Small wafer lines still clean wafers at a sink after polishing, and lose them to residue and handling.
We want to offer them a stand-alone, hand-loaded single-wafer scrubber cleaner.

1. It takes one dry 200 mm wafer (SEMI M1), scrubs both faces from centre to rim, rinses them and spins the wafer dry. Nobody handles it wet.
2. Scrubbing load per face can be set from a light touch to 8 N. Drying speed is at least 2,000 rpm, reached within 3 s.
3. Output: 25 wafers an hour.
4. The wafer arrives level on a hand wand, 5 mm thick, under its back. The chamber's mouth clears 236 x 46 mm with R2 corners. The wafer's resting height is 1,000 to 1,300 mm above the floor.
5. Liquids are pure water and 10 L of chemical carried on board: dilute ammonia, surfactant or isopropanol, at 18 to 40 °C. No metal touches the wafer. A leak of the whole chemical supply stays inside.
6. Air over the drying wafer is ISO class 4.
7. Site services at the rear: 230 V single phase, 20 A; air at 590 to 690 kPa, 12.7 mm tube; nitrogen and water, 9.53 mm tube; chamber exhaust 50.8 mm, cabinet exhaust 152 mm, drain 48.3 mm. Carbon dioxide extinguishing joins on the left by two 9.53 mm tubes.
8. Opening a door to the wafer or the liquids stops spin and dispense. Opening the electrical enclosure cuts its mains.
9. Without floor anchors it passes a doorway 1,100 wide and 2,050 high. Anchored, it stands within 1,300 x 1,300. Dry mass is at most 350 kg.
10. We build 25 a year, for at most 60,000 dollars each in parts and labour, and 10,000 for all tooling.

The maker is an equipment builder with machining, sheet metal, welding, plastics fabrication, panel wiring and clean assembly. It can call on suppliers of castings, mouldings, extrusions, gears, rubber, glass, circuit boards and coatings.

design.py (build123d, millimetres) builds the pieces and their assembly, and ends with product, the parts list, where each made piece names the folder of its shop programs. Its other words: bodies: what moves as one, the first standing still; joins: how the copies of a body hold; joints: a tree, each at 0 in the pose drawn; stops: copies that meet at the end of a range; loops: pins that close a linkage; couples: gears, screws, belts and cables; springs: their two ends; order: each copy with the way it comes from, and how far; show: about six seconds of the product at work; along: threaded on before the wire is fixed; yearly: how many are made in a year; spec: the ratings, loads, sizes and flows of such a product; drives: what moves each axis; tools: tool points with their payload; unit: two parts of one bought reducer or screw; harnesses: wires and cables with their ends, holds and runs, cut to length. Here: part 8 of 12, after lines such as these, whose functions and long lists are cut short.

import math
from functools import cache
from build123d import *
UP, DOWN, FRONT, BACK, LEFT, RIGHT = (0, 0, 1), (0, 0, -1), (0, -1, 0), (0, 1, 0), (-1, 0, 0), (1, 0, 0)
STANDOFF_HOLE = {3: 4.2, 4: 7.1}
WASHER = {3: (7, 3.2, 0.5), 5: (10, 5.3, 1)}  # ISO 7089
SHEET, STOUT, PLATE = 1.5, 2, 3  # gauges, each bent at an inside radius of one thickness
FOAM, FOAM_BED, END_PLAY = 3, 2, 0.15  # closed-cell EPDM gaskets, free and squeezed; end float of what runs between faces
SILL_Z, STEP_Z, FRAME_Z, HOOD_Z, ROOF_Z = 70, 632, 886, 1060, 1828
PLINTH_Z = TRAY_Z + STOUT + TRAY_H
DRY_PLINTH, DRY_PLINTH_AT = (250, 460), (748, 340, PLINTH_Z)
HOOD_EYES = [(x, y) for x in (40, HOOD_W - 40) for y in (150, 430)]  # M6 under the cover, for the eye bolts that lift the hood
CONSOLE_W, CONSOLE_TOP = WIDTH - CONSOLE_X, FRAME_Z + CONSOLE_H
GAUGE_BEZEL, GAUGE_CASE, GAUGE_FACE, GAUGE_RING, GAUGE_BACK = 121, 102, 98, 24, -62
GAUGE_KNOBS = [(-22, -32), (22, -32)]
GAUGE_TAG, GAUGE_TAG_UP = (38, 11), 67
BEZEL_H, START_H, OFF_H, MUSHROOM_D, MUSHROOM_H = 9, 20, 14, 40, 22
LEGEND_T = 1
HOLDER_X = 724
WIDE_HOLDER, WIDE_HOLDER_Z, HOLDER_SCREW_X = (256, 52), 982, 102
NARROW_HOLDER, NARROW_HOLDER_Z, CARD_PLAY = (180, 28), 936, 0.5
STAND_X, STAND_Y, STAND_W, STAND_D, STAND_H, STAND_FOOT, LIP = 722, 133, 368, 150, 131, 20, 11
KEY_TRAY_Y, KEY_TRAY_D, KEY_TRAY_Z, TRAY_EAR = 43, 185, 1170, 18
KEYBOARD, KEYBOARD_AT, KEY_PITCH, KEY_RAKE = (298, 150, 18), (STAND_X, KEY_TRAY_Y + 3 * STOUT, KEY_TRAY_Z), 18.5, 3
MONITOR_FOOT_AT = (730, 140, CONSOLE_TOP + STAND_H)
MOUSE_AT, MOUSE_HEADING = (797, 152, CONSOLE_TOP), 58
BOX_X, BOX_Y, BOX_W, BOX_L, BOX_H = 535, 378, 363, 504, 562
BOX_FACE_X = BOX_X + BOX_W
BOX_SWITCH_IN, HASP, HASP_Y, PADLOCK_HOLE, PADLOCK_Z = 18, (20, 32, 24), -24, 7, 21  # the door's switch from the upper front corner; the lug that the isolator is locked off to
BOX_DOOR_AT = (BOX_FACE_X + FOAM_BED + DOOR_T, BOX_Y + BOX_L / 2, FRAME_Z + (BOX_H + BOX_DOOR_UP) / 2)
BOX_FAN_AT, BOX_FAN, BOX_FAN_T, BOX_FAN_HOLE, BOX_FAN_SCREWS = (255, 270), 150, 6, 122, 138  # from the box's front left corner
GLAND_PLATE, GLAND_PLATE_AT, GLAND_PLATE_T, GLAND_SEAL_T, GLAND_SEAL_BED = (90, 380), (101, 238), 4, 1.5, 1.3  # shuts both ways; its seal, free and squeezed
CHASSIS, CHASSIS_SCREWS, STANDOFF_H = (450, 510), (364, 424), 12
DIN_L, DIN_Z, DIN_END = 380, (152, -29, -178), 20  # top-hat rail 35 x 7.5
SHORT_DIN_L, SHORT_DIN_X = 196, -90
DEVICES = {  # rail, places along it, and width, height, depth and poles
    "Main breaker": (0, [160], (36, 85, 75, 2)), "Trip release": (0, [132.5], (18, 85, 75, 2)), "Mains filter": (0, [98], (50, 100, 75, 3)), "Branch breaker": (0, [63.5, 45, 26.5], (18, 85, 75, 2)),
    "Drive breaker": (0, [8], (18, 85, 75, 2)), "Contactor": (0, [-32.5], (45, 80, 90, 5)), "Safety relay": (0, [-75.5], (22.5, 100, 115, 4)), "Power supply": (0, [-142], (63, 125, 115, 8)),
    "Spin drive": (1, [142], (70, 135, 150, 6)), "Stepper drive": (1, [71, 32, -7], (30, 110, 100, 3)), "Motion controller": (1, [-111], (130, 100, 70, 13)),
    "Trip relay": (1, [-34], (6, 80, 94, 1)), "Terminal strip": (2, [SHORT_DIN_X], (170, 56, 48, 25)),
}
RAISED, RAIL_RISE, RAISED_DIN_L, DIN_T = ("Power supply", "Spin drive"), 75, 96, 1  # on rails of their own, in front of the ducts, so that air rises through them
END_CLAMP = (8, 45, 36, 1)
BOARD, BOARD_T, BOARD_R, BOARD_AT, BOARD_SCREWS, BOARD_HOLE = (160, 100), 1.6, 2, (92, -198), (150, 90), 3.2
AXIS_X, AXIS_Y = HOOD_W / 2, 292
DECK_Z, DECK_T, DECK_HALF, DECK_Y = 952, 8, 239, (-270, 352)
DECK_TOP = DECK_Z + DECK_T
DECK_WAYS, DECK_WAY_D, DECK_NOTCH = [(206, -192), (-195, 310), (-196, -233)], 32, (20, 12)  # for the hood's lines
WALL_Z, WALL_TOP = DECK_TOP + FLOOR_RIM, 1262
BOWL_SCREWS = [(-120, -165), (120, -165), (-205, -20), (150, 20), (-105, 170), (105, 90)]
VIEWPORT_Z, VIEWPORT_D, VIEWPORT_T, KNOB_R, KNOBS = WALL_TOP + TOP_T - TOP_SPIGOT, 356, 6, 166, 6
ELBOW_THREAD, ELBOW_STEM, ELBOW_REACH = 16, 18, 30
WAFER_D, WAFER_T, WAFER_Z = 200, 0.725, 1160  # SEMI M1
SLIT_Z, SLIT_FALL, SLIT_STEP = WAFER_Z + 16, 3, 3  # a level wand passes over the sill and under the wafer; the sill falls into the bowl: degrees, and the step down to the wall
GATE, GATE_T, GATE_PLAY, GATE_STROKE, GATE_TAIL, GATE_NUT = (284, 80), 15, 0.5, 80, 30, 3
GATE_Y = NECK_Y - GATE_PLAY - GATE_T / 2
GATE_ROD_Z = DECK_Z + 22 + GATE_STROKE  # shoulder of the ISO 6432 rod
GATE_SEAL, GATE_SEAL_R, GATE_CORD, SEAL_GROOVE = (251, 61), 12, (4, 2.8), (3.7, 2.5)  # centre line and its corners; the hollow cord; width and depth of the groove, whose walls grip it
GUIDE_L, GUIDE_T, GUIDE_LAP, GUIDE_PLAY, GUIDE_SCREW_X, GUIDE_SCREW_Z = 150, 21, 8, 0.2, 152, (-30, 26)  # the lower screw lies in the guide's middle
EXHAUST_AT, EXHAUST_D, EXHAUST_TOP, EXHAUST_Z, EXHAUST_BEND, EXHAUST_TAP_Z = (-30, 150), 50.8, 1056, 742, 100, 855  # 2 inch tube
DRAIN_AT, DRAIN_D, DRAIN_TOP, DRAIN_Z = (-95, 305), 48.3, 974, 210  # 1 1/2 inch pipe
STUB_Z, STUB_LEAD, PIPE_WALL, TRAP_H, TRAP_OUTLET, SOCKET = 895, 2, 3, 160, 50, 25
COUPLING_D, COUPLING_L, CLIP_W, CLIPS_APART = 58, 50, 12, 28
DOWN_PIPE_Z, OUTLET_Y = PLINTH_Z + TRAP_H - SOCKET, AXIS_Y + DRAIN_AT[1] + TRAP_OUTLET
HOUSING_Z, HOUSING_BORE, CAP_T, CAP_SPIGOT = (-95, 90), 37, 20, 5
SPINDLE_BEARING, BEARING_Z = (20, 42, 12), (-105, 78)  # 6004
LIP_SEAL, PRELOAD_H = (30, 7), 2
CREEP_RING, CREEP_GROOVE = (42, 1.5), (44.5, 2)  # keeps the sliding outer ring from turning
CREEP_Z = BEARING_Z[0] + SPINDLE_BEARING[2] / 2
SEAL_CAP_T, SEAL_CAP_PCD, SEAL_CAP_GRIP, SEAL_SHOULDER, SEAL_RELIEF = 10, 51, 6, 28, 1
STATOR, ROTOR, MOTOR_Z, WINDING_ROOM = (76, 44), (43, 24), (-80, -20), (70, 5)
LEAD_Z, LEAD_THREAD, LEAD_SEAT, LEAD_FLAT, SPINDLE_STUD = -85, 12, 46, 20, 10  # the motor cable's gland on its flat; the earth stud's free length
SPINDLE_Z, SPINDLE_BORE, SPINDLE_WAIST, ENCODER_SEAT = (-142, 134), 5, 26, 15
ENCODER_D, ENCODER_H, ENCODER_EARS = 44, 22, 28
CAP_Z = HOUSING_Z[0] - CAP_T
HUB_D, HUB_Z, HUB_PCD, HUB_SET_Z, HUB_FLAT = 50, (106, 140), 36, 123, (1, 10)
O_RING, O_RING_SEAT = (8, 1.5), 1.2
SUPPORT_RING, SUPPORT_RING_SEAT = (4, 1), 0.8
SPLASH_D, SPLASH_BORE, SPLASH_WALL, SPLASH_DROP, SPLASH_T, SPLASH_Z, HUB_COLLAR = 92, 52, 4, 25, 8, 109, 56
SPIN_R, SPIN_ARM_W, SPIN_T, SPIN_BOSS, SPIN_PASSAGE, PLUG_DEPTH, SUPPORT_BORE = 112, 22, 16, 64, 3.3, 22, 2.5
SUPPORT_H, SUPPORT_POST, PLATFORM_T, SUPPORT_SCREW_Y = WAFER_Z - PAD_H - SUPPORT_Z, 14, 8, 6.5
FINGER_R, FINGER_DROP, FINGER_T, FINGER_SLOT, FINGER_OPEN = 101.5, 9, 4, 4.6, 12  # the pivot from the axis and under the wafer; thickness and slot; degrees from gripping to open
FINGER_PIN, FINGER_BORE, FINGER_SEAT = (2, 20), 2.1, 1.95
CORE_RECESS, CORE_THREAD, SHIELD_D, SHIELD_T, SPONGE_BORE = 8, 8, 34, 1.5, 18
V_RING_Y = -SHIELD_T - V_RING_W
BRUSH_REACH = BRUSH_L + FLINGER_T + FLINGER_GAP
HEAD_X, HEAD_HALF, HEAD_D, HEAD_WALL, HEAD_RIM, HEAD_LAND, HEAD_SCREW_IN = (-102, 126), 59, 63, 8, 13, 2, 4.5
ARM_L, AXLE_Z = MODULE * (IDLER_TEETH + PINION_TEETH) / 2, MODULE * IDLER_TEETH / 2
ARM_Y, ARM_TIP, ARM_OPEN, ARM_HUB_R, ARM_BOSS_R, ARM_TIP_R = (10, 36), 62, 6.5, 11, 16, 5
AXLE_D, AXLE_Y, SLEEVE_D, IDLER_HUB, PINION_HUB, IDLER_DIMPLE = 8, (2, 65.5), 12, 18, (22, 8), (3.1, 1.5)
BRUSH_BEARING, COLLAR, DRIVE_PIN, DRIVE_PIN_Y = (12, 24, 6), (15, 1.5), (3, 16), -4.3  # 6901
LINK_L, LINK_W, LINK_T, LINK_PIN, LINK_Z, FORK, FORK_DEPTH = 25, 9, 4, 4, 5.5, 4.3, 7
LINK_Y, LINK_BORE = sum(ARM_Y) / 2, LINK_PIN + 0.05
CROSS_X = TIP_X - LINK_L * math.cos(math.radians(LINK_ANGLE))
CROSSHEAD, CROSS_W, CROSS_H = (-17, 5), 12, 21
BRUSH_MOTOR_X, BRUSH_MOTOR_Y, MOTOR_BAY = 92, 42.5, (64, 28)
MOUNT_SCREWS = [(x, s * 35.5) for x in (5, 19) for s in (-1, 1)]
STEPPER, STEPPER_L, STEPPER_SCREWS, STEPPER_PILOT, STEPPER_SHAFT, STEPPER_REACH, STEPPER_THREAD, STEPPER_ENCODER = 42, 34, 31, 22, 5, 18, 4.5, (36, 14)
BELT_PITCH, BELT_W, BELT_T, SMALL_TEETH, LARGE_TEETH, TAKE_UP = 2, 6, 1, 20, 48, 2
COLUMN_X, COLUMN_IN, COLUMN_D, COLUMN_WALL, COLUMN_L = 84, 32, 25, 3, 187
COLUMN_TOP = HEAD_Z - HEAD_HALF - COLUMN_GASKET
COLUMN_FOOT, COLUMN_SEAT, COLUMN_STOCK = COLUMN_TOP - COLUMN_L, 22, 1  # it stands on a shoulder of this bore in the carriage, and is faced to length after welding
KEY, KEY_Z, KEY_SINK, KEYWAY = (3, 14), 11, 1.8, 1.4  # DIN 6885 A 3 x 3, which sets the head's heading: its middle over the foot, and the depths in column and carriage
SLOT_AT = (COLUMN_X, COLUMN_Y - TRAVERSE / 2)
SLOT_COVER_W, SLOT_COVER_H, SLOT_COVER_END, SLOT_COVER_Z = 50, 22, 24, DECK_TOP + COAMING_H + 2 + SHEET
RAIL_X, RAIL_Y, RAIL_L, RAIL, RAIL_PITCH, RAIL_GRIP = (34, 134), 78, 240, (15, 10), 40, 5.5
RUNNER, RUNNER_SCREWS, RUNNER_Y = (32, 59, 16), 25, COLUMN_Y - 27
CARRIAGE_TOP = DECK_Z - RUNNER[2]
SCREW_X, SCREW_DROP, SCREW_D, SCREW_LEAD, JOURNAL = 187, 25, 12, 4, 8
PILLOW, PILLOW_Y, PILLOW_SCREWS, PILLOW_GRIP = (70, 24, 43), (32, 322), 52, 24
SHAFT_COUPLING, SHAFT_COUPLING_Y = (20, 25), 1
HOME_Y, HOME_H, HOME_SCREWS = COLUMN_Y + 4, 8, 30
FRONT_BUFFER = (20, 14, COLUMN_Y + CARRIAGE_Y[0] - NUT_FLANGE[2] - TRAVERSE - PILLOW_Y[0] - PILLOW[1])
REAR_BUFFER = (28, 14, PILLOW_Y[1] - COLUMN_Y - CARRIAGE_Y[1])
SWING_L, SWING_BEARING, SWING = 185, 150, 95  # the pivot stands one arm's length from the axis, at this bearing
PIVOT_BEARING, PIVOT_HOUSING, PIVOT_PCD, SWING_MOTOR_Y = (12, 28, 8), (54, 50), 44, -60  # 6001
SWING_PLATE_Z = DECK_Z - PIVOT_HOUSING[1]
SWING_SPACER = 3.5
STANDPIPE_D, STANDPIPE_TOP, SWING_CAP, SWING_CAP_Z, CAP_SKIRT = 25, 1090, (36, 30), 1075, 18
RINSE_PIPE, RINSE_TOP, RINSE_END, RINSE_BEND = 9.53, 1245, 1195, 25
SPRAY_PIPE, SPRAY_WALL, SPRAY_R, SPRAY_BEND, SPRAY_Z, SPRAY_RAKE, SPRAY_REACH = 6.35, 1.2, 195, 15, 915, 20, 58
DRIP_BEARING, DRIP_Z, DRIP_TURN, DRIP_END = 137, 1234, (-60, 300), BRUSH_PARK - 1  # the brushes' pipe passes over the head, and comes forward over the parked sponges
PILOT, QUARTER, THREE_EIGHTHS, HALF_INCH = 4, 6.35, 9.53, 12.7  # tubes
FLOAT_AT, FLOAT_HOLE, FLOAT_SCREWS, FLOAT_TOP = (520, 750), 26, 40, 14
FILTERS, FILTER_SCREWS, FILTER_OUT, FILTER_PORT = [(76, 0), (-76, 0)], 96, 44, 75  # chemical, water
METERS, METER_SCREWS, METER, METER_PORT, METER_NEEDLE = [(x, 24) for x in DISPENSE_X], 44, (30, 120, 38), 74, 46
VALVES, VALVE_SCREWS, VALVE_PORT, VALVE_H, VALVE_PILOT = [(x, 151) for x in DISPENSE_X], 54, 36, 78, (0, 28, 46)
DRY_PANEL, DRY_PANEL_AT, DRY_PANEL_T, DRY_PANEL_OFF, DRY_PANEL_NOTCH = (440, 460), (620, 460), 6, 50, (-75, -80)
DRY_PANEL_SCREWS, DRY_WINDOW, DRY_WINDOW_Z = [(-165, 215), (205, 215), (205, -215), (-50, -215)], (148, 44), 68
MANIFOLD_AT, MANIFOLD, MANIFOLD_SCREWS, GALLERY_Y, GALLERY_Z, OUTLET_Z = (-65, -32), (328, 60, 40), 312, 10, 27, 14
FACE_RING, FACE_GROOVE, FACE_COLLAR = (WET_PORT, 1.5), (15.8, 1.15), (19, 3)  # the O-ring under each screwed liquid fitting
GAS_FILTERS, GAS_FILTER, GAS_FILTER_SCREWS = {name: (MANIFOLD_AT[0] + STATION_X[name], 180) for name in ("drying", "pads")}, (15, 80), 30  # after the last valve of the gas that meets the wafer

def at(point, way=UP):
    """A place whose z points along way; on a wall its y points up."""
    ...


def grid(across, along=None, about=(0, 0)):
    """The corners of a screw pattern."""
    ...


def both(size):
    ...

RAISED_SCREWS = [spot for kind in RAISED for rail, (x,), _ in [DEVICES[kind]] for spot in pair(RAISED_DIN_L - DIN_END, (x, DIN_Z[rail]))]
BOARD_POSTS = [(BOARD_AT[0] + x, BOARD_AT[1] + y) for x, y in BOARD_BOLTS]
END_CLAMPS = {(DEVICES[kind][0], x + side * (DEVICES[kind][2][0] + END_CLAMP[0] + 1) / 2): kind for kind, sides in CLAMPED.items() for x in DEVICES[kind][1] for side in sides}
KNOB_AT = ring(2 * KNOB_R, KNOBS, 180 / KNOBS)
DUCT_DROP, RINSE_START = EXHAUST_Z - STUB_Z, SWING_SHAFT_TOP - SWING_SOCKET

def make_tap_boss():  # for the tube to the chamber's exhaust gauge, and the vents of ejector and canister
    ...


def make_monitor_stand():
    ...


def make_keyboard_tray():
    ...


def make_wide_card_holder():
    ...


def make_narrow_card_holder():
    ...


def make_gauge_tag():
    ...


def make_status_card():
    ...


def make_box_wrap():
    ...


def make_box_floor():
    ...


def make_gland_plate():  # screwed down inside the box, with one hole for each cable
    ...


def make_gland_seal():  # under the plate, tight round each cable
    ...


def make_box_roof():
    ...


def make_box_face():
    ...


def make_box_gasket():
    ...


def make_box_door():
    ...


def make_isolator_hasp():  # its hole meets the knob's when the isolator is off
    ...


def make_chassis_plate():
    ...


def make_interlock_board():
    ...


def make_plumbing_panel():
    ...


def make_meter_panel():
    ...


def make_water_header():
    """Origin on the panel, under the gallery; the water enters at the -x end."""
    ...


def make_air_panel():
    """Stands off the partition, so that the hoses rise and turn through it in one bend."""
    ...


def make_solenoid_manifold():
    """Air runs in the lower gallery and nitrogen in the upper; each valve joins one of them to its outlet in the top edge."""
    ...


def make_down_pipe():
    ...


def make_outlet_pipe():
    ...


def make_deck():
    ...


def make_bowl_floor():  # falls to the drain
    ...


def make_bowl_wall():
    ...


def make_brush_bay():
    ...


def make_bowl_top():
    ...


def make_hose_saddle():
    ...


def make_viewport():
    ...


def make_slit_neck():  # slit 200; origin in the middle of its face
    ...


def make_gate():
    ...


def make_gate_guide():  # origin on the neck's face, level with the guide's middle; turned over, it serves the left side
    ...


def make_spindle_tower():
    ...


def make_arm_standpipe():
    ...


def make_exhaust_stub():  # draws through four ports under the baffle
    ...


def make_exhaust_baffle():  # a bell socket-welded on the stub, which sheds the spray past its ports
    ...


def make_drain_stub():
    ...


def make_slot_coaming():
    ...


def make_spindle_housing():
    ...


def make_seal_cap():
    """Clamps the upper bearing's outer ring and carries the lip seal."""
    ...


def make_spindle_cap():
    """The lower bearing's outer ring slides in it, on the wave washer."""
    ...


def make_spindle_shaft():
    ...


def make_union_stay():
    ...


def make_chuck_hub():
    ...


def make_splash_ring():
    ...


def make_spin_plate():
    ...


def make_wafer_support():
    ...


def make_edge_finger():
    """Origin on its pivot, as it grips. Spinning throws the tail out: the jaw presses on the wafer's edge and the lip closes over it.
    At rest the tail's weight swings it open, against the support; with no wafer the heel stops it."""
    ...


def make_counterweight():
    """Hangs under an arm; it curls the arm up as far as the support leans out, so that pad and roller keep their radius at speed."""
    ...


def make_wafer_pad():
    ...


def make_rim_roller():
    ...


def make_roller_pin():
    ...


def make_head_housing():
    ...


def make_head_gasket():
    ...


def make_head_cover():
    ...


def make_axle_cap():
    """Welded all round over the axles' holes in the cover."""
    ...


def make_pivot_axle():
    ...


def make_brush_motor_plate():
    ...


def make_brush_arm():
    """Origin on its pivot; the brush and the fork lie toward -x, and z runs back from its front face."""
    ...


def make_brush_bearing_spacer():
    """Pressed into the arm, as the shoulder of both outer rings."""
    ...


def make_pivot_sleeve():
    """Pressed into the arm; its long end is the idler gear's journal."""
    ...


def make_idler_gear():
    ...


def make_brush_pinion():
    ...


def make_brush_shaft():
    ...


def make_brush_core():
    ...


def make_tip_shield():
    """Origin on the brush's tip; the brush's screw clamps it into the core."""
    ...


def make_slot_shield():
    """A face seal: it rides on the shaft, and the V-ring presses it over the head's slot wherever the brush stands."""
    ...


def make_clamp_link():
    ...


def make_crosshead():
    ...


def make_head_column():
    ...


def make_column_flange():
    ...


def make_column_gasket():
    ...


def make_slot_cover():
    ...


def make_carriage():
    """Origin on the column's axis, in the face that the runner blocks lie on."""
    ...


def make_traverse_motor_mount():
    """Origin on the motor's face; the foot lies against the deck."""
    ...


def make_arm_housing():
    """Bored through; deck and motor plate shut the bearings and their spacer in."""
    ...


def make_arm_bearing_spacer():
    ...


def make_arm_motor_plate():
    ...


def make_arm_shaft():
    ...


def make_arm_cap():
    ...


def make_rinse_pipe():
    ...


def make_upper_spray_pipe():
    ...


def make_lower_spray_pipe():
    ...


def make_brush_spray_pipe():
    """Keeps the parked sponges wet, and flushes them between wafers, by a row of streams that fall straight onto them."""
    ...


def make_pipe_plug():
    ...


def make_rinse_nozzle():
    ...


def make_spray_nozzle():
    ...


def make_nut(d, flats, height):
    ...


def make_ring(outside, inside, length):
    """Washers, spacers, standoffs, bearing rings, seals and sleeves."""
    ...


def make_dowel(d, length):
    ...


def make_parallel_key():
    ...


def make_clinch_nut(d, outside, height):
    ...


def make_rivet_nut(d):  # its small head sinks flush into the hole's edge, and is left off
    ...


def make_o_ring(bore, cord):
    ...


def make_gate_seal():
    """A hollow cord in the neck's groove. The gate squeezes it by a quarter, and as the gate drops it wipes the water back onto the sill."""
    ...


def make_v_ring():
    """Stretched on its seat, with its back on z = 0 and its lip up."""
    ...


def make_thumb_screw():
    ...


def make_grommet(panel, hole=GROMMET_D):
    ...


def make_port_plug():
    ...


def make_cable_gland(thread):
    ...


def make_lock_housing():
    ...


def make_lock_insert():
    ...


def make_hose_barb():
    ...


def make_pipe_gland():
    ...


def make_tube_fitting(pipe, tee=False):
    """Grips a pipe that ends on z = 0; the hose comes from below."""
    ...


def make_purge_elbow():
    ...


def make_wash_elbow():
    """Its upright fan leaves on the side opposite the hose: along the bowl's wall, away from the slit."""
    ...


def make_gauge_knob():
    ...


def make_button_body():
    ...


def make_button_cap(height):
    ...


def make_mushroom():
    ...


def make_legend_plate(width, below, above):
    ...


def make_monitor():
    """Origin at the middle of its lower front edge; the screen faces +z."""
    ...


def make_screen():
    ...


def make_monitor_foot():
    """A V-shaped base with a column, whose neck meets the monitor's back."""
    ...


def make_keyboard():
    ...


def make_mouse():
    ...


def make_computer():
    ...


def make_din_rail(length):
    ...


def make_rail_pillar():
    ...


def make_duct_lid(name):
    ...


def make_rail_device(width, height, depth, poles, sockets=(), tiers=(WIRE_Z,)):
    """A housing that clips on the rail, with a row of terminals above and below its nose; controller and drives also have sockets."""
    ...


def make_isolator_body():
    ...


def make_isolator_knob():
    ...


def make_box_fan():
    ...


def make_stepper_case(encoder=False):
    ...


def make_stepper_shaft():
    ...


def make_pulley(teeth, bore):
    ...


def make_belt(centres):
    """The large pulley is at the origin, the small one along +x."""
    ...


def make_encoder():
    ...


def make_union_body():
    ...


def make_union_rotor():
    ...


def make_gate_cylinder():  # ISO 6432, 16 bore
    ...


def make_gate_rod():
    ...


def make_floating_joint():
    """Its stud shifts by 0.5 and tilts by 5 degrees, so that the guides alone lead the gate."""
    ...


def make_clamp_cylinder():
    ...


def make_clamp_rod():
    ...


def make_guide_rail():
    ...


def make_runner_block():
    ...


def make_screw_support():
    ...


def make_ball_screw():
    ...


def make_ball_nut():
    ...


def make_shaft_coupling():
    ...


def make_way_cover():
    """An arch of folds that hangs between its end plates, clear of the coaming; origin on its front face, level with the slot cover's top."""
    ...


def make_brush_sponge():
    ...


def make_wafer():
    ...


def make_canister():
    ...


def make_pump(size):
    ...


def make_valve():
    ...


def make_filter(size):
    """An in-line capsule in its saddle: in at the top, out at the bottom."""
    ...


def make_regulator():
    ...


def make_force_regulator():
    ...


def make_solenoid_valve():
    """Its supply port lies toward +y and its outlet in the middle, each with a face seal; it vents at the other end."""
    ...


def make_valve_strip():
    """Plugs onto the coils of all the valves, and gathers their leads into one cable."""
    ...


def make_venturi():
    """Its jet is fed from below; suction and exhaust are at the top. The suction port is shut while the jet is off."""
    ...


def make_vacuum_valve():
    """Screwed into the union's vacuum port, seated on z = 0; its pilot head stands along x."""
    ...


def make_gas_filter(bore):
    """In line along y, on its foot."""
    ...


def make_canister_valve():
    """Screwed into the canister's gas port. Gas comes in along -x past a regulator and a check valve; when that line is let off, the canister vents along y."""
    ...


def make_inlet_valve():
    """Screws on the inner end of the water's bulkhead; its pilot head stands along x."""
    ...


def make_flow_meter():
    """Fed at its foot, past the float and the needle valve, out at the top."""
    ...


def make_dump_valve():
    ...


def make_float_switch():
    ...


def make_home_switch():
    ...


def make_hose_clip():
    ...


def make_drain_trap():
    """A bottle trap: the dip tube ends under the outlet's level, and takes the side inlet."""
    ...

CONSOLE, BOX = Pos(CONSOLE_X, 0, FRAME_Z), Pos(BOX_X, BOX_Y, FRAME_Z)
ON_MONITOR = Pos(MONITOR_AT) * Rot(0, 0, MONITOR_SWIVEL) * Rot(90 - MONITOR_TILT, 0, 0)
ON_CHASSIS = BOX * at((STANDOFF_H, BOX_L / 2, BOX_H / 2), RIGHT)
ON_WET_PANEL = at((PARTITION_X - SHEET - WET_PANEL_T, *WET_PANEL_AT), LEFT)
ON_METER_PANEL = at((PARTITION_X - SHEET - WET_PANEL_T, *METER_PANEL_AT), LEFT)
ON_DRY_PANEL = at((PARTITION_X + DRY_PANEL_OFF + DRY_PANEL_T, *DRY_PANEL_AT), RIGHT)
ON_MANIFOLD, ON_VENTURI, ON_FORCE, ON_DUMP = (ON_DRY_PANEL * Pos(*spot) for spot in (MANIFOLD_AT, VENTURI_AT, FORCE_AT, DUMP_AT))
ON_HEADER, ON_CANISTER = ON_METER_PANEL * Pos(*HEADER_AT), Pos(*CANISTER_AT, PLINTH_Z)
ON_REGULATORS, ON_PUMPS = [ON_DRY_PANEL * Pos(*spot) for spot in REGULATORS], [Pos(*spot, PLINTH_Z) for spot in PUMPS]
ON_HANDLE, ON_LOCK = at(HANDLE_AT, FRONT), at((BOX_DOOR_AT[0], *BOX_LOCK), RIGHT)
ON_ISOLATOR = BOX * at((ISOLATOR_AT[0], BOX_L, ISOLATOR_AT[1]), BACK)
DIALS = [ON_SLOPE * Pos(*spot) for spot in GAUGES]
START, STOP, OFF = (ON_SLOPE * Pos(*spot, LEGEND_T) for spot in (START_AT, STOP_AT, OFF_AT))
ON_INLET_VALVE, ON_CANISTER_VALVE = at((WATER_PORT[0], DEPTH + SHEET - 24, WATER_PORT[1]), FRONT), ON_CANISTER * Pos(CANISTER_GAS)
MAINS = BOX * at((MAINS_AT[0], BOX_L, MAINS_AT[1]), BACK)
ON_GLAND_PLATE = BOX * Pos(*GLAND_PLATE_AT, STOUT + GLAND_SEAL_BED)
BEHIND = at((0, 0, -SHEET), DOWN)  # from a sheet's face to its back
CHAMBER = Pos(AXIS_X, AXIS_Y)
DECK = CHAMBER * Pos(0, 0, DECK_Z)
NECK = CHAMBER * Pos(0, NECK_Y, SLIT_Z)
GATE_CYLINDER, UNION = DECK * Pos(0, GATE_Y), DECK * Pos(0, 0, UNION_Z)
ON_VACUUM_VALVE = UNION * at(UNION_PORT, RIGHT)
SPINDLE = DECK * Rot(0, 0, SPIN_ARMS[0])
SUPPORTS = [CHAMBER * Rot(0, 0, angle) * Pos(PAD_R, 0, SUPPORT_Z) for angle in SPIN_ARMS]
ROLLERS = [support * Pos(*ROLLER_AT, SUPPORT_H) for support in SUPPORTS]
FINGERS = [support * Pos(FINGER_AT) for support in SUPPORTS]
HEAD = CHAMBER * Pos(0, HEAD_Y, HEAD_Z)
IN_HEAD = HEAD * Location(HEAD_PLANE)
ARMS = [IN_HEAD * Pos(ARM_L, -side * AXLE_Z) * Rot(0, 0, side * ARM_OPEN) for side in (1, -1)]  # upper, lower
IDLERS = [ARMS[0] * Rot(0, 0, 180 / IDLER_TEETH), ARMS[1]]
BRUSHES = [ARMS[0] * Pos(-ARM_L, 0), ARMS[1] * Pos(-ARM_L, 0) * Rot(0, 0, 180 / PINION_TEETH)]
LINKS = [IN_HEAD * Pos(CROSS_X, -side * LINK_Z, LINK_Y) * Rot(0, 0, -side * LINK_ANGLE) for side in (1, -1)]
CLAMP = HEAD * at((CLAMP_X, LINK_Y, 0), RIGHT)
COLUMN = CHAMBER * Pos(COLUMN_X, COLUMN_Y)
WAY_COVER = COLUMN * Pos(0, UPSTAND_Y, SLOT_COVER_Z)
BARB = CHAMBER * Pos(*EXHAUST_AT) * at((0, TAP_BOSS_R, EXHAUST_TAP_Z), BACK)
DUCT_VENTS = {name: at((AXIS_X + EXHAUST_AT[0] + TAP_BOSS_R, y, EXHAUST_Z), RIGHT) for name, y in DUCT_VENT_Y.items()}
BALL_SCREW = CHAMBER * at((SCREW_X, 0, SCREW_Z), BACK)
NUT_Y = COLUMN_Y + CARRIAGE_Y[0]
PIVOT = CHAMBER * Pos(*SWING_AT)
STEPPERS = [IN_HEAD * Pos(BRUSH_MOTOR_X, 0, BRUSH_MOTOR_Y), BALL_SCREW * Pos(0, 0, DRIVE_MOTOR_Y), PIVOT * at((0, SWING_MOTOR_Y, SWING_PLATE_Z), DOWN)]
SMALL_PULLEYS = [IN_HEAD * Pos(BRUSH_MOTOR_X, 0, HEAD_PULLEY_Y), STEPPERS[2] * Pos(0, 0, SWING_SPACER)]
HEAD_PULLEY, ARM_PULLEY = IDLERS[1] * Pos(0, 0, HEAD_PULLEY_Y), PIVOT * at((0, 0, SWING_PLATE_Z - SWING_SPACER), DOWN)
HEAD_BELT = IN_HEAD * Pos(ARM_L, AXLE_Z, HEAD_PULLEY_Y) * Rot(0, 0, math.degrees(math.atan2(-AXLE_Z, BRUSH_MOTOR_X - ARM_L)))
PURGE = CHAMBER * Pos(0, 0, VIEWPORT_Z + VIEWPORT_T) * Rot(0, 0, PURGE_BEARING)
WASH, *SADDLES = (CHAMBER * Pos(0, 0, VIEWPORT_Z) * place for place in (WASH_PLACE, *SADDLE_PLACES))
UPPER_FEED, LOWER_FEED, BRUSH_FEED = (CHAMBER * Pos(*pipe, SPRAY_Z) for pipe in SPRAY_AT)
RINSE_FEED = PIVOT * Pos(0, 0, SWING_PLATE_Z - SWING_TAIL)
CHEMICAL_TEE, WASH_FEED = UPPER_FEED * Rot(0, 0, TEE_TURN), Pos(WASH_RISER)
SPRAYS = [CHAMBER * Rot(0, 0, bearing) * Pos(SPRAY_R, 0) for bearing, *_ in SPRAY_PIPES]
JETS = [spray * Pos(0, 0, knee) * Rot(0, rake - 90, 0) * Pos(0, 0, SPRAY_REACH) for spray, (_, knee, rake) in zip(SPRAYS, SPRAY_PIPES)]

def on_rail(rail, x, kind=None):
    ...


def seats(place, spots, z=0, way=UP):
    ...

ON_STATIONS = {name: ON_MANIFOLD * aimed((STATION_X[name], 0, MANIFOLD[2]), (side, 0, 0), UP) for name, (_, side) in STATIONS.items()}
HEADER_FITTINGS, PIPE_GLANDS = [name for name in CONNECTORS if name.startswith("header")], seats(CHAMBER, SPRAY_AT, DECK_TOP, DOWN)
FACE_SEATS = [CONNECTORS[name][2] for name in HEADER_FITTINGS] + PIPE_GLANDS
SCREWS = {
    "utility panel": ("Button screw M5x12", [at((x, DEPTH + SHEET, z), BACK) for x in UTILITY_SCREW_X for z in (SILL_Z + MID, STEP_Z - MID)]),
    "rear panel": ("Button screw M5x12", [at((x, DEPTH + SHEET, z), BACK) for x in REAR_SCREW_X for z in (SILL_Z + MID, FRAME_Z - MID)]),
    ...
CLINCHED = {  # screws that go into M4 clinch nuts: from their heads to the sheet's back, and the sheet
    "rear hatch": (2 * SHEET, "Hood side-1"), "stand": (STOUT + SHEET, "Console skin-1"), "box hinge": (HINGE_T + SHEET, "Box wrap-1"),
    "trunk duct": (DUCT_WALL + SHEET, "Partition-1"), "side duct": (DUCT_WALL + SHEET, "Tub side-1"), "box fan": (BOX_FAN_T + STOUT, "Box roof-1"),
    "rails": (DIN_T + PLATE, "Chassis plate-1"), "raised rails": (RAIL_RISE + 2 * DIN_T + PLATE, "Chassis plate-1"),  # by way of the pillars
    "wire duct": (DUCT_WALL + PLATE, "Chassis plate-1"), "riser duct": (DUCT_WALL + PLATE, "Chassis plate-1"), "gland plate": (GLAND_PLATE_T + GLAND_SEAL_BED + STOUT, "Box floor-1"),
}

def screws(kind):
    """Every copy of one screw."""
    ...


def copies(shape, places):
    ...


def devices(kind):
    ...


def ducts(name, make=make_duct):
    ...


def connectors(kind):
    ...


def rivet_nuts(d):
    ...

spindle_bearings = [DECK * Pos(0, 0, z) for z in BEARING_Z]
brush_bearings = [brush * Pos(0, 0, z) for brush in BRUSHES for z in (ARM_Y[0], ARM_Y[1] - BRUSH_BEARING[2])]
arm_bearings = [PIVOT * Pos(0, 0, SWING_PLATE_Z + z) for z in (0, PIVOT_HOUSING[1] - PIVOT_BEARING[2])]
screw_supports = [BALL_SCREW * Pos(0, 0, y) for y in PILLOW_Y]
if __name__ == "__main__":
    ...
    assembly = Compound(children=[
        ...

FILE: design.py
        *copies(make_gauge_knob(), [seat for dial in DIALS for seat in seats(dial, GAUGE_KNOBS)]),  # Gauge knob
        *copies(make_ring(GAUGE_CASE + 10, GAUGE_CASE, GAUGE_RING), [dial * BEHIND for dial in DIALS]),  # Gauge ring
        *copies(make_gauge_tag(), [dial * Pos(0, GAUGE_TAG_UP) for dial in DIALS]),  # Gauge tag
        *copies(make_button_body(), [START, OFF]),  # Button body
        STOP * make_button_body(),  # Stop body-1
        START * make_button_cap(START_H),  # Start button-1
        STOP * make_mushroom(),  # Stop button-1
        OFF * make_button_cap(OFF_H),  # Off button-1
        *copies(make_legend_plate(32, 20, 21), [button * Pos(0, 0, -LEGEND_T) for button in (START, OFF)]),  # Legend plate
        STOP * Pos(0, 0, -LEGEND_T) * make_legend_plate(46, 28, 25),  # Stop plate-1
        at((HOLDER_X, 0, WIDE_HOLDER_Z), FRONT) * make_wide_card_holder(),  # Wide card holder-1
        *copies(make_nut(3, 5.5, 2.4), [seat * Pos(0, 0, -SHEET) * BEHIND for seat in SCREWS["card holder"][1]]),  # Nut M3
        at((HOLDER_X, 0, NARROW_HOLDER_Z), FRONT) * make_narrow_card_holder(),  # Narrow card holder-1
        at((HOLDER_X, -SHEET, NARROW_HOLDER_Z - CARD_PLAY / 2), FRONT) * make_status_card(),  # Status card-1
        Pos(STAND_X, STAND_Y, CONSOLE_TOP) * make_monitor_stand(),  # Monitor stand-1
        Pos(STAND_X, KEY_TRAY_Y, KEY_TRAY_Z) * make_keyboard_tray(),  # Keyboard tray-1
        Pos(KEYBOARD_AT) * make_keyboard(),  # Keyboard-1
        Pos(MOUSE_AT) * Rot(0, 0, MOUSE_HEADING) * make_mouse(),  # Mouse-1
        Pos(MONITOR_FOOT_AT) * make_monitor_foot(),  # Monitor foot-1
        ON_MONITOR * make_monitor(),  # Monitor-1
        ON_MONITOR * make_screen(),  # Screen-1

        BOX * make_box_wrap(),  # Box wrap-1
        BOX * make_box_floor(),  # Box floor-1
        BOX * Pos(0, 0, BOX_H - STOUT) * make_box_roof(),  # Box roof-1
        BOX * at((BOX_W, BOX_L / 2, BOX_H / 2), RIGHT) * make_box_face(),  # Box face-1
        at((BOX_FACE_X, *BOX_DOOR_AT[1:]), RIGHT) * make_box_gasket(),  # Box gasket-1
        at(BOX_DOOR_AT, RIGHT) * make_box_door(),  # Box door-1
        ON_LOCK * make_lock_housing(),  # Lock housing-1
        ON_LOCK * make_lock_insert(),  # Lock insert-1

        BOX * Pos(*BOX_FAN_AT, BOX_H) * make_box_fan(),  # Box fan-1
        BOX * Pos(*GLAND_PLATE_AT, STOUT) * make_gland_seal(),  # Gland seal-1
        ON_GLAND_PLATE * make_gland_plate(),  # Gland plate-1
        MAINS * make_cable_gland(16),  # Mains gland-1
        ON_ISOLATOR * make_isolator_body(),  # Isolator-1
        ON_ISOLATOR * make_isolator_knob(),  # Isolator knob-1
        ON_ISOLATOR * at((0, HASP_Y, 0), FRONT) * make_isolator_hasp(),  # Isolator hasp-1
        *copies(make_ring(STANDOFF_HOLE[4], 4, STANDOFF_H), seats(ON_CHASSIS, grid(*CHASSIS_SCREWS), -STANDOFF_H)),  # Standoff M4
        ON_CHASSIS * make_chassis_plate(),  # Chassis plate-1
        *copies(make_din_rail(DIN_L), [on_rail(0, 0), on_rail(1, 0)]),  # DIN rail
        on_rail(2, SHORT_DIN_X) * make_din_rail(SHORT_DIN_L),  # Terminal rail-1
        *copies(make_rail_pillar(), seats(ON_CHASSIS, RAISED_SCREWS, PLATE + DIN_T)),  # Rail pillar
        *copies(make_din_rail(RAISED_DIN_L), [on_rail(DEVICES[kind][0], *DEVICES[kind][1], kind) for kind in RAISED]),  # Raised rail
        *ducts("Wire duct"),  # Wire duct
        *ducts("Wire duct", make_duct_lid),  # Wire duct lid
        *ducts("Riser duct"),  # Riser duct
        *ducts("Riser duct", make_duct_lid),  # Riser duct lid
        *devices("Main breaker"),  # Main breaker
        *devices("Trip release"),  # Trip release
        *devices("Mains filter"),  # Mains filter
        *devices("Branch breaker"),  # Branch breaker
        *devices("Drive breaker"),  # Drive breaker
        *devices("Contactor"),  # Contactor
        *devices("Safety relay"),  # Safety relay
        *devices("Power supply"),  # Power supply
        *devices("Spin drive"),  # Spin drive
        *devices("Stepper drive"),  # Stepper drive
        *devices("Motion controller"),  # Motion controller
        *devices("Trip relay"),  # Trip relay
        *devices("Terminal strip"),  # Terminal strip
        *copies(make_rail_device(*END_CLAMP), [on_rail(*place, kind) for place, kind in END_CLAMPS.items()]),  # End clamp
        *copies(make_ring(STANDOFF_HOLE[3], 3, STANDOFF_H), seats(ON_CHASSIS, BOARD_POSTS)),  # Standoff M3
        ON_CHASSIS * Pos(*BOARD_AT, STANDOFF_H) * make_interlock_board(),  # Interlock board-1

        DECK * make_deck(),  # Deck-1
        *copies(make_grommet(DECK_T, DECK_WAY_D), seats(DECK, DECK_WAYS, DECK_T)),  # Deck grommet
        CHAMBER * Pos(0, 0, WALL_Z) * make_bowl_floor(),  # Bowl floor-1
        CHAMBER * Pos(0, 0, WALL_Z) * make_bowl_wall(),  # Bowl wall-1
        CHAMBER * Pos(0, 0, WALL_Z) * make_brush_bay(),  # Brush bay-1
        CHAMBER * Pos(0, 0, WALL_TOP) * make_bowl_top(),  # Bowl top-1
        CHAMBER * Pos(0, 0, VIEWPORT_Z) * make_viewport(),  # Viewport-1
        *copies(make_thumb_screw(), seats(CHAMBER, KNOB_AT, VIEWPORT_Z + VIEWPORT_T)),  # Thumb screw
        *copies(make_hose_saddle(), SADDLES),  # Hose saddle
        WASH * make_wash_elbow(),  # Wash elbow-1
        PURGE * make_purge_elbow(),  # Purge elbow-1
        PURGE * at((0, 0, -VIEWPORT_T), DOWN) * make_nut(ELBOW_THREAD, 22, 7),  # Purge nut-1
        CHAMBER * Pos(0, 0, DECK_TOP) * make_spindle_tower(),  # Spindle tower-1
        PIVOT * Pos(0, 0, DECK_TOP) * make_arm_standpipe(),  # Arm standpipe-1
        CHAMBER * Pos(*SLOT_AT, DECK_TOP) * make_slot_coaming(),  # Slot coaming-1
        CHAMBER * Pos(*EXHAUST_AT, STUB_Z) * make_exhaust_stub(),  # Exhaust stub-1
        CHAMBER * Pos(*EXHAUST_AT, EXHAUST_TOP) * make_exhaust_baffle(),  # Exhaust baffle-1
        *copies(make_tap_boss(), [BARB, *DUCT_VENTS.values()]),  # Tap boss
        BARB * make_hose_barb(),  # Hose barb-1
        CHAMBER * Pos(*DRAIN_AT, STUB_Z) * make_drain_stub(),  # Drain stub-1
        NECK * make_slit_neck(),  # Slit neck-1
        NECK * at((0, SEAL_GROOVE[1] - GATE_CORD[0] / 2, 0), FRONT) * make_gate_seal(),  # Gate seal-1
        *copies(make_gate_guide(), [NECK * Pos(0, 0, GUIDE_SCREW_Z[0]) * Rot(0, turn, 0) for turn in (180, 0)]),  # Gate guide
        CHAMBER * Pos(0, GATE_Y, SLIT_Z) * make_gate(),  # Gate-1
        GATE_CYLINDER * make_gate_cylinder(),  # Gate cylinder-1
        CHAMBER * Pos(0, GATE_Y, GATE_ROD_Z) * make_gate_rod(),  # Gate rod-1
        CHAMBER * Pos(0, GATE_Y, GATE_ROD_Z) * make_nut(6, 10, GATE_NUT),  # Nut M6-1
        CHAMBER * Pos(0, GATE_Y, GATE_ROD_Z + GATE_NUT) * make_floating_joint(),  # Floating joint-1
        *copies(make_ring(*WASHER[5]), seats(DECK, BOWL_SCREWS, 0, DOWN)),  # Washer M5

        DECK * make_spindle_housing(),  # Spindle housing-1
        DECK * make_spindle_cap(),  # Spindle cap-1
        DECK * at((LEAD_SEAT, 0, LEAD_Z), RIGHT) * make_cable_gland(LEAD_THREAD),  # Motor gland-1
        DECK * Pos(0, 0, HOUSING_Z[1]) * make_seal_cap(),  # Seal cap-1
        SPINDLE * make_spindle_shaft(),  # Spindle shaft-1
        *copies(make_ring(27, SPINDLE_BEARING[0], SPINDLE_BEARING[2]), spindle_bearings),  # Spindle inner ring
        *copies(make_ring(SPINDLE_BEARING[1], 27.6, SPINDLE_BEARING[2]), spindle_bearings),  # Spindle outer ring
        DECK * Pos(0, 0, BEARING_Z[0] - PRELOAD_H) * make_ring(41.6, 33, PRELOAD_H),  # Preload washer-1
        DECK * Pos(0, 0, CREEP_Z) * make_o_ring(*CREEP_RING),  # Bearing O ring-1
        DECK * Pos(0, 0, HOUSING_Z[1] + SEAL_CAP_T - LIP_SEAL[1]) * make_ring(LIP_SEAL[0], SPINDLE_BEARING[0], LIP_SEAL[1]),  # Lip seal-1
        DECK * Pos(0, 0, MOTOR_Z[0]) * make_ring(*STATOR, MOTOR_Z[1] - MOTOR_Z[0]),  # Spin stator-1
        DECK * Pos(0, 0, MOTOR_Z[0]) * make_ring(*ROTOR, MOTOR_Z[1] - MOTOR_Z[0]),  # Spin rotor-1
        DECK * Pos(0, 0, CAP_Z) * make_encoder(),  # Encoder-1
        DECK * Pos(0, 0, CAP_Z - ENCODER_H) * make_ring(ENCODER_SEAT + 7, ENCODER_SEAT, ENCODER_H),  # Encoder hub-1
        UNION * make_union_body(),  # Union body-1
        DECK * Pos(0, 0, SPINDLE_Z[0]) * make_union_rotor(),  # Union rotor-1
        DECK * Pos(0, 0, CAP_Z) * make_union_stay(),  # Union stay-1
        ON_VACUUM_VALVE * make_vacuum_valve(),  # Vacuum valve-1
        SPINDLE * make_chuck_hub(),  # Chuck hub-1
        SPINDLE * Pos(0, 0, SPLASH_Z) * make_splash_ring(),  # Splash ring-1
        *copies(make_o_ring(*O_RING), [SPINDLE * Pos(0, 0, z - O_RING_SEAT / 2) for z in (SPINDLE_Z[1], HUB_Z[1])]),  # O ring
        SPINDLE * Pos(0, 0, HUB_Z[1]) * make_spin_plate(),  # Spin plate-1
        *copies(make_o_ring(*SUPPORT_RING), [support * Pos(0, 0, -SUPPORT_RING_SEAT / 2) for support in SUPPORTS]),  # Support O ring
        *copies(make_wafer_support(), SUPPORTS),  # Wafer support
        *copies(make_counterweight(), [support * Pos(0, 0, -SPIN_T) for support in SUPPORTS]),  # Counterweight
        *copies(make_wafer_pad(), [support * Pos(0, 0, SUPPORT_H) for support in SUPPORTS]),  # Wafer pad
        *copies(make_rim_roller(), ROLLERS),  # Rim roller
        *copies(make_roller_pin(), ROLLERS),  # Roller pin
        *copies(make_edge_finger(), [finger * Rot(0, FINGER_OPEN, 0) for finger in FINGERS]),  # Edge finger
        *copies(make_dowel(*FINGER_PIN), [finger * at((0, -FINGER_PIN[1] / 2, 0), BACK) for finger in FINGERS]),  # Finger pin
        CHAMBER * Pos(0, 0, WAFER_Z) * make_wafer(),  # Wafer-1

        HEAD * make_head_housing(),  # Head housing-1
        IN_HEAD * Pos(0, 0, HEAD_D - FOAM_BED) * make_head_gasket(),  # Head gasket-1
        IN_HEAD * Pos(0, 0, HEAD_D) * make_head_cover(),  # Head cover-1
        IN_HEAD * Pos(ARM_L, 0, HEAD_D + PLATE) * make_axle_cap(),  # Axle cap-1
        *copies(make_pivot_axle(), ARMS),  # Pivot axle
        *copies(make_brush_arm(), [arm * Pos(0, 0, ARM_Y[0]) for arm in ARMS]),  # Brush arm
        *copies(make_pivot_sleeve(), ARMS),  # Pivot sleeve
        *copies(make_idler_gear(), IDLERS),  # Idler gear
        *copies(make_brush_pinion(), BRUSHES),  # Brush pinion
        *copies(make_brush_shaft(), BRUSHES),  # Brush shaft
        *copies(make_ring(15.8, BRUSH_BEARING[0], BRUSH_BEARING[2]), brush_bearings),  # Brush inner ring
        *copies(make_ring(BRUSH_BEARING[1], 16.4, BRUSH_BEARING[2]), brush_bearings),  # Brush outer ring
        *copies(make_brush_bearing_spacer(), [brush * Pos(0, 0, ARM_Y[0] + BRUSH_BEARING[2]) for brush in BRUSHES]),  # Brush bearing spacer
        *copies(make_slot_shield(), [brush * Pos(0, 0, -SHIELD_T) for brush in BRUSHES]),  # Slot shield
        *copies(make_v_ring(), [brush * Pos(0, 0, V_RING_Y) for brush in BRUSHES]),  # V ring
        *copies(make_dowel(*DRIVE_PIN), [brush * at((-DRIVE_PIN[1] / 2, 0, DRIVE_PIN_Y), RIGHT) for brush in BRUSHES]),  # Drive pin
        *copies(make_brush_core(), BRUSHES),  # Brush core
        *copies(make_brush_sponge(), [brush * Pos(0, 0, -BRUSH_REACH) for brush in BRUSHES]),  # Brush sponge
        *copies(make_tip_shield(), [brush * Pos(0, 0, -BRUSH_REACH) for brush in BRUSHES]),  # Tip shield
        *copies(make_clamp_link(), LINKS),  # Clamp link
        *copies(make_dowel(LINK_PIN, CROSS_W), [link * Pos(x, 0, -CROSS_W / 2) for x in (LINK_L, 0) for link in LINKS]),  # Link pin
        IN_HEAD * Pos(CROSS_X, 0, LINK_Y) * make_crosshead(),  # Crosshead-1
        CLAMP * make_clamp_cylinder(),  # Clamp cylinder-1
        CLAMP * make_clamp_rod(),  # Clamp rod-1
        STEPPERS[0] * make_brush_motor_plate(),  # Brush motor plate-1
        *copies(make_ring(*WASHER[3]), seats(STEPPERS[0], MOUNT_SCREWS, PLATE)),  # Washer M3
        *copies(make_stepper_case(), STEPPERS[:2]),  # Stepper case
        *copies(make_stepper_shaft(), STEPPERS[:2]),  # Stepper shaft
        STEPPERS[2] * make_stepper_case(encoder=True),  # Arm stepper case-1
        STEPPERS[2] * make_stepper_shaft(),  # Arm stepper shaft-1
        *copies(make_pulley(SMALL_TEETH, STEPPER_SHAFT), SMALL_PULLEYS),  # Motor pulley
        HEAD_PULLEY * make_pulley(LARGE_TEETH, IDLER_HUB),  # Head pulley-1
        HEAD_BELT * make_belt(math.hypot(AXLE_Z, BRUSH_MOTOR_X - ARM_L)),  # Head belt-1

        COLUMN * Pos(0, 0, COLUMN_FOOT) * make_head_column(),  # Head column-1
        COLUMN * at((COLUMN_D / 2 - KEY_SINK, 0, COLUMN_FOOT + KEY_Z), RIGHT) * make_parallel_key(),  # Column key-1
        COLUMN * Pos(0, 0, COLUMN_TOP) * make_column_flange(),  # Column flange-1
        COLUMN * Pos(0, 0, COLUMN_TOP) * make_column_gasket(),  # Column gasket-1
        COLUMN * Pos(0, 0, SLOT_COVER_Z) * make_slot_cover(),  # Slot cover-1
        WAY_COVER * make_way_cover(),  # Way cover-1
        *copies(make_nut(3, 5.5, 2.4), [seat * Pos(0, 0, -SHEET) * BEHIND for seat in SCREWS["way cover front"][1]]),  # Nut M3
        COLUMN * Pos(0, 0, CARRIAGE_TOP) * make_carriage(),  # Carriage-1
        *copies(make_guide_rail(), [DECK * Pos(x, RAIL_Y) for x in RAIL_X]),  # Guide rail
        *copies(make_runner_block(), [DECK * Pos(x, RUNNER_Y) for x in RAIL_X]),  # Runner block
        BALL_SCREW * make_ball_screw(),  # Ball screw-1
        BALL_SCREW * Pos(0, 0, NUT_Y) * make_ball_nut(),  # Ball nut-1
        *copies(make_screw_support(), screw_supports),  # Screw support
        *copies(make_ring(JOURNAL + 6, JOURNAL, PILLOW[1]), screw_supports),  # Support inner ring
        screw_supports[0] * Pos(0, 0, PILLOW[1]) * make_ring(*FRONT_BUFFER),  # Front buffer-1
        screw_supports[1] * Pos(0, 0, -REAR_BUFFER[2]) * make_ring(*REAR_BUFFER),  # Rear buffer-1
        BALL_SCREW * Pos(0, 0, SHAFT_COUPLING_Y) * make_shaft_coupling(),  # Shaft coupling-1
        STEPPERS[1] * make_traverse_motor_mount(),  # Traverse motor mount-1
        DECK * Pos(SCREW_X, HOME_Y) * make_home_switch(),  # Home switch-1

        PIVOT * Pos(0, 0, SWING_PLATE_Z) * make_arm_housing(),  # Arm housing-1
        PIVOT * Pos(0, 0, SWING_PLATE_Z) * make_arm_motor_plate(),  # Arm motor plate-1
        PIVOT * Pos(0, 0, SWING_PLATE_Z) * make_arm_shaft(),  # Arm shaft-1
        *copies(make_ring(17.1, PIVOT_BEARING[0], PIVOT_BEARING[2]), arm_bearings),  # Arm inner ring
        *copies(make_ring(PIVOT_BEARING[1], 17.7, PIVOT_BEARING[2]), arm_bearings),  # Arm outer ring
        arm_bearings[0] * Pos(0, 0, PIVOT_BEARING[2]) * make_arm_bearing_spacer(),  # Arm bearing spacer-1
        PIVOT * Pos(0, 0, SWING_PLATE_Z - SWING_SPACER) * make_ring(16, 12.1, SWING_SPACER),  # Arm spacer-1
        ARM_PULLEY * make_pulley(LARGE_TEETH, PIVOT_BEARING[0]),  # Arm pulley-1
        ARM_PULLEY * Rot(0, 0, 90) * make_belt(-SWING_MOTOR_Y),  # Arm belt-1
        PIVOT * Pos(0, 0, SWING_CAP_Z) * make_arm_cap(),  # Arm cap-1
        PIVOT * Pos(0, 0, RINSE_START) * make_rinse_pipe(),  # Rinse pipe-1
        PIVOT * at((0, -SWING_L, RINSE_END), DOWN) * make_rinse_nozzle(),  # Rinse nozzle-1

        SPRAYS[0] * Pos(0, 0, SPRAY_Z) * make_upper_spray_pipe(),  # Upper spray pipe-1
        SPRAYS[1] * Pos(0, 0, SPRAY_Z) * make_lower_spray_pipe(),  # Lower spray pipe-1
        BRUSH_FEED * make_brush_spray_pipe(),  # Brush spray pipe-1
        *copies(make_spray_nozzle(), JETS[:2]),  # Spray nozzle
        CHAMBER * at((0, DRIP_END, DRIP_Z), FRONT) * make_pipe_plug(),  # Pipe plug-1
        *copies(make_pipe_gland(), PIPE_GLANDS),  # Pipe gland
        CHEMICAL_TEE * make_tube_fitting(SPRAY_PIPE, tee=True),  # Spray tee-1
        *copies(make_tube_fitting(SPRAY_PIPE), [LOWER_FEED, BRUSH_FEED]),  # Spray union
        RINSE_FEED * make_tube_fitting(PIVOT_BEARING[0]),  # Rinse union-1

        CHAMBER * Pos(*EXHAUST_AT, STUB_Z - COUPLING_L / 2) * make_ring(COUPLING_D, EXHAUST_D - 0.2, COUPLING_L),  # Exhaust coupling-1
        CHAMBER * Pos(*DRAIN_AT, STUB_Z - COUPLING_L / 2) * make_ring(COUPLING_D, DRAIN_D - 0.2, COUPLING_L),  # Drain coupling-1
        *copies(make_hose_clip(), [CHAMBER * Pos(*pipe, STUB_Z + z) for pipe in (EXHAUST_AT, DRAIN_AT) for z in both(CLIPS_APART)]),  # Hose clip
        CHAMBER * Pos(*DRAIN_AT, DOWN_PIPE_Z) * make_down_pipe(),  # Down pipe-1
        CHAMBER * Pos(*DRAIN_AT, PLINTH_Z) * make_drain_trap(),  # Drain trap-1
        at((AXIS_X + DRAIN_AT[0], OUTLET_Y, DRAIN_Z), BACK) * make_outlet_pipe(),  # Outlet pipe-1
        ON_CANISTER * make_canister(),  # Canister-1
        ON_CANISTER_VALVE * make_canister_valve(),  # Canister valve-1
        ON_INLET_VALVE * make_inlet_valve(),  # Inlet valve-1
        ON_PUMPS[0] * make_pump(QUARTER),  # Pump-1
        ON_PUMPS[1] * make_pump(THREE_EIGHTHS),  # Water pump-1
        Pos(*FLOAT_AT, PLINTH_Z) * make_float_switch(),  # Float switch-1
        ON_WET_PANEL * make_plumbing_panel(),  # Plumbing panel-1
        *copies(make_valve(), seats(ON_METER_PANEL, VALVES)),  # Valve
        ON_WET_PANEL * Pos(*FILTERS[0]) * make_filter(QUARTER),  # Filter-1
        ON_WET_PANEL * Pos(*FILTERS[1]) * make_filter(THREE_EIGHTHS),  # Water filter-1
        ON_HEADER * make_water_header(),  # Water header-1
        ON_DRY_PANEL * make_air_panel(),  # Air panel-1
        *copies(make_nut(5, 10, DRY_PANEL_OFF), seats(ON_DRY_PANEL, DRY_PANEL_SCREWS, -DRY_PANEL_T - DRY_PANEL_OFF)),  # Panel pillar
        *copies(make_regulator(), ON_REGULATORS),  # Regulator
        ON_FORCE * make_force_regulator(),  # Force regulator-1
        ON_MANIFOLD * make_solenoid_manifold(),  # Solenoid manifold-1
        *copies(make_solenoid_valve(), [place for name, place in ON_STATIONS.items() if name != "venturi"]),  # Solenoid valve
        ON_STATIONS["venturi"] * make_solenoid_valve(),  # Latching valve-1
        ON_MANIFOLD * Pos(0, 0, MANIFOLD[2]) * make_valve_strip(),  # Valve strip-1
        ON_MANIFOLD * at((MANIFOLD[0] / 2, -GALLERY_Y, GALLERY_Z), RIGHT) * make_port_plug(),  # Port plug-1
        ON_VENTURI * make_venturi(),  # Venturi-1
        ON_DRY_PANEL * Pos(*GAS_FILTERS["drying"]) * make_gas_filter(QUARTER),  # Drying filter-1
        ON_DRY_PANEL * Pos(*GAS_FILTERS["pads"]) * make_gas_filter(PILOT),  # Pad filter-1
        ON_DUMP * make_dump_valve(),  # Dump valve-1
        *connectors("Clamp throttle"),  # Clamp throttle
        *connectors("Pilot throttle"),  # Pilot throttle
        *connectors("Gas throttle"),  # Gas throttle
        *connectors("Check connector"),  # Check connector
        *connectors("Branch connector"),  # Branch connector
        *connectors("Pilot connector"),  # Pilot connector
        *connectors("Gas connector"),  # Gas connector
        *connectors("Supply connector"),  # Supply connector
        *connectors("Inlet connector"),  # Inlet connector
        *connectors("Flare connector"),  # Flare connector
        *connectors("Header connector"),  # Header connector
        *copies(make_o_ring(*FACE_RING), [seat * Pos(0, 0, FACE_GROOVE[1] / 2) for seat in FACE_SEATS]),  # Fitting O ring
        ON_METER_PANEL * make_meter_panel(),  # Meter panel-1
        *copies(make_flow_meter(), seats(ON_METER_PANEL, METERS)),  # Flow meter
        Pos(DRY_PLINTH_AT) * make_computer(),  # Computer-1

        *rivet_nuts(4),  # Rivet nut M4
        *rivet_nuts(5),  # Rivet nut M5
        *rivet_nuts(6),  # Rivet nut M6
        *copies(make_rivet_nut(6), seats(Pos(), HOOD_EYES, ROOF_Z)),  # Rivet nut M6
        *copies(make_clinch_nut(4, 7.9, 2), [seat * at((0, 0, -grip), DOWN) for job, (grip, _) in CLINCHED.items() for seat in SCREWS[job][1]]),  # Clinch nut M4
        *screws("Button screw M3x6"),  # Button screw M3x6
        *screws("Button screw M3x8"),  # Button screw M3x8
        *screws("Button screw M3x12"),  # Button screw M3x12
        *screws("Button screw M3x16"),  # Button screw M3x16
        *screws("Button screw M4x8"),  # Button screw M4x8
        *screws("Button screw M4x12"),  # Button screw M4x12
        *screws("Button screw M4x16"),  # Button screw M4x16
        *screws("Button screw M4x30"),  # Button screw M4x30
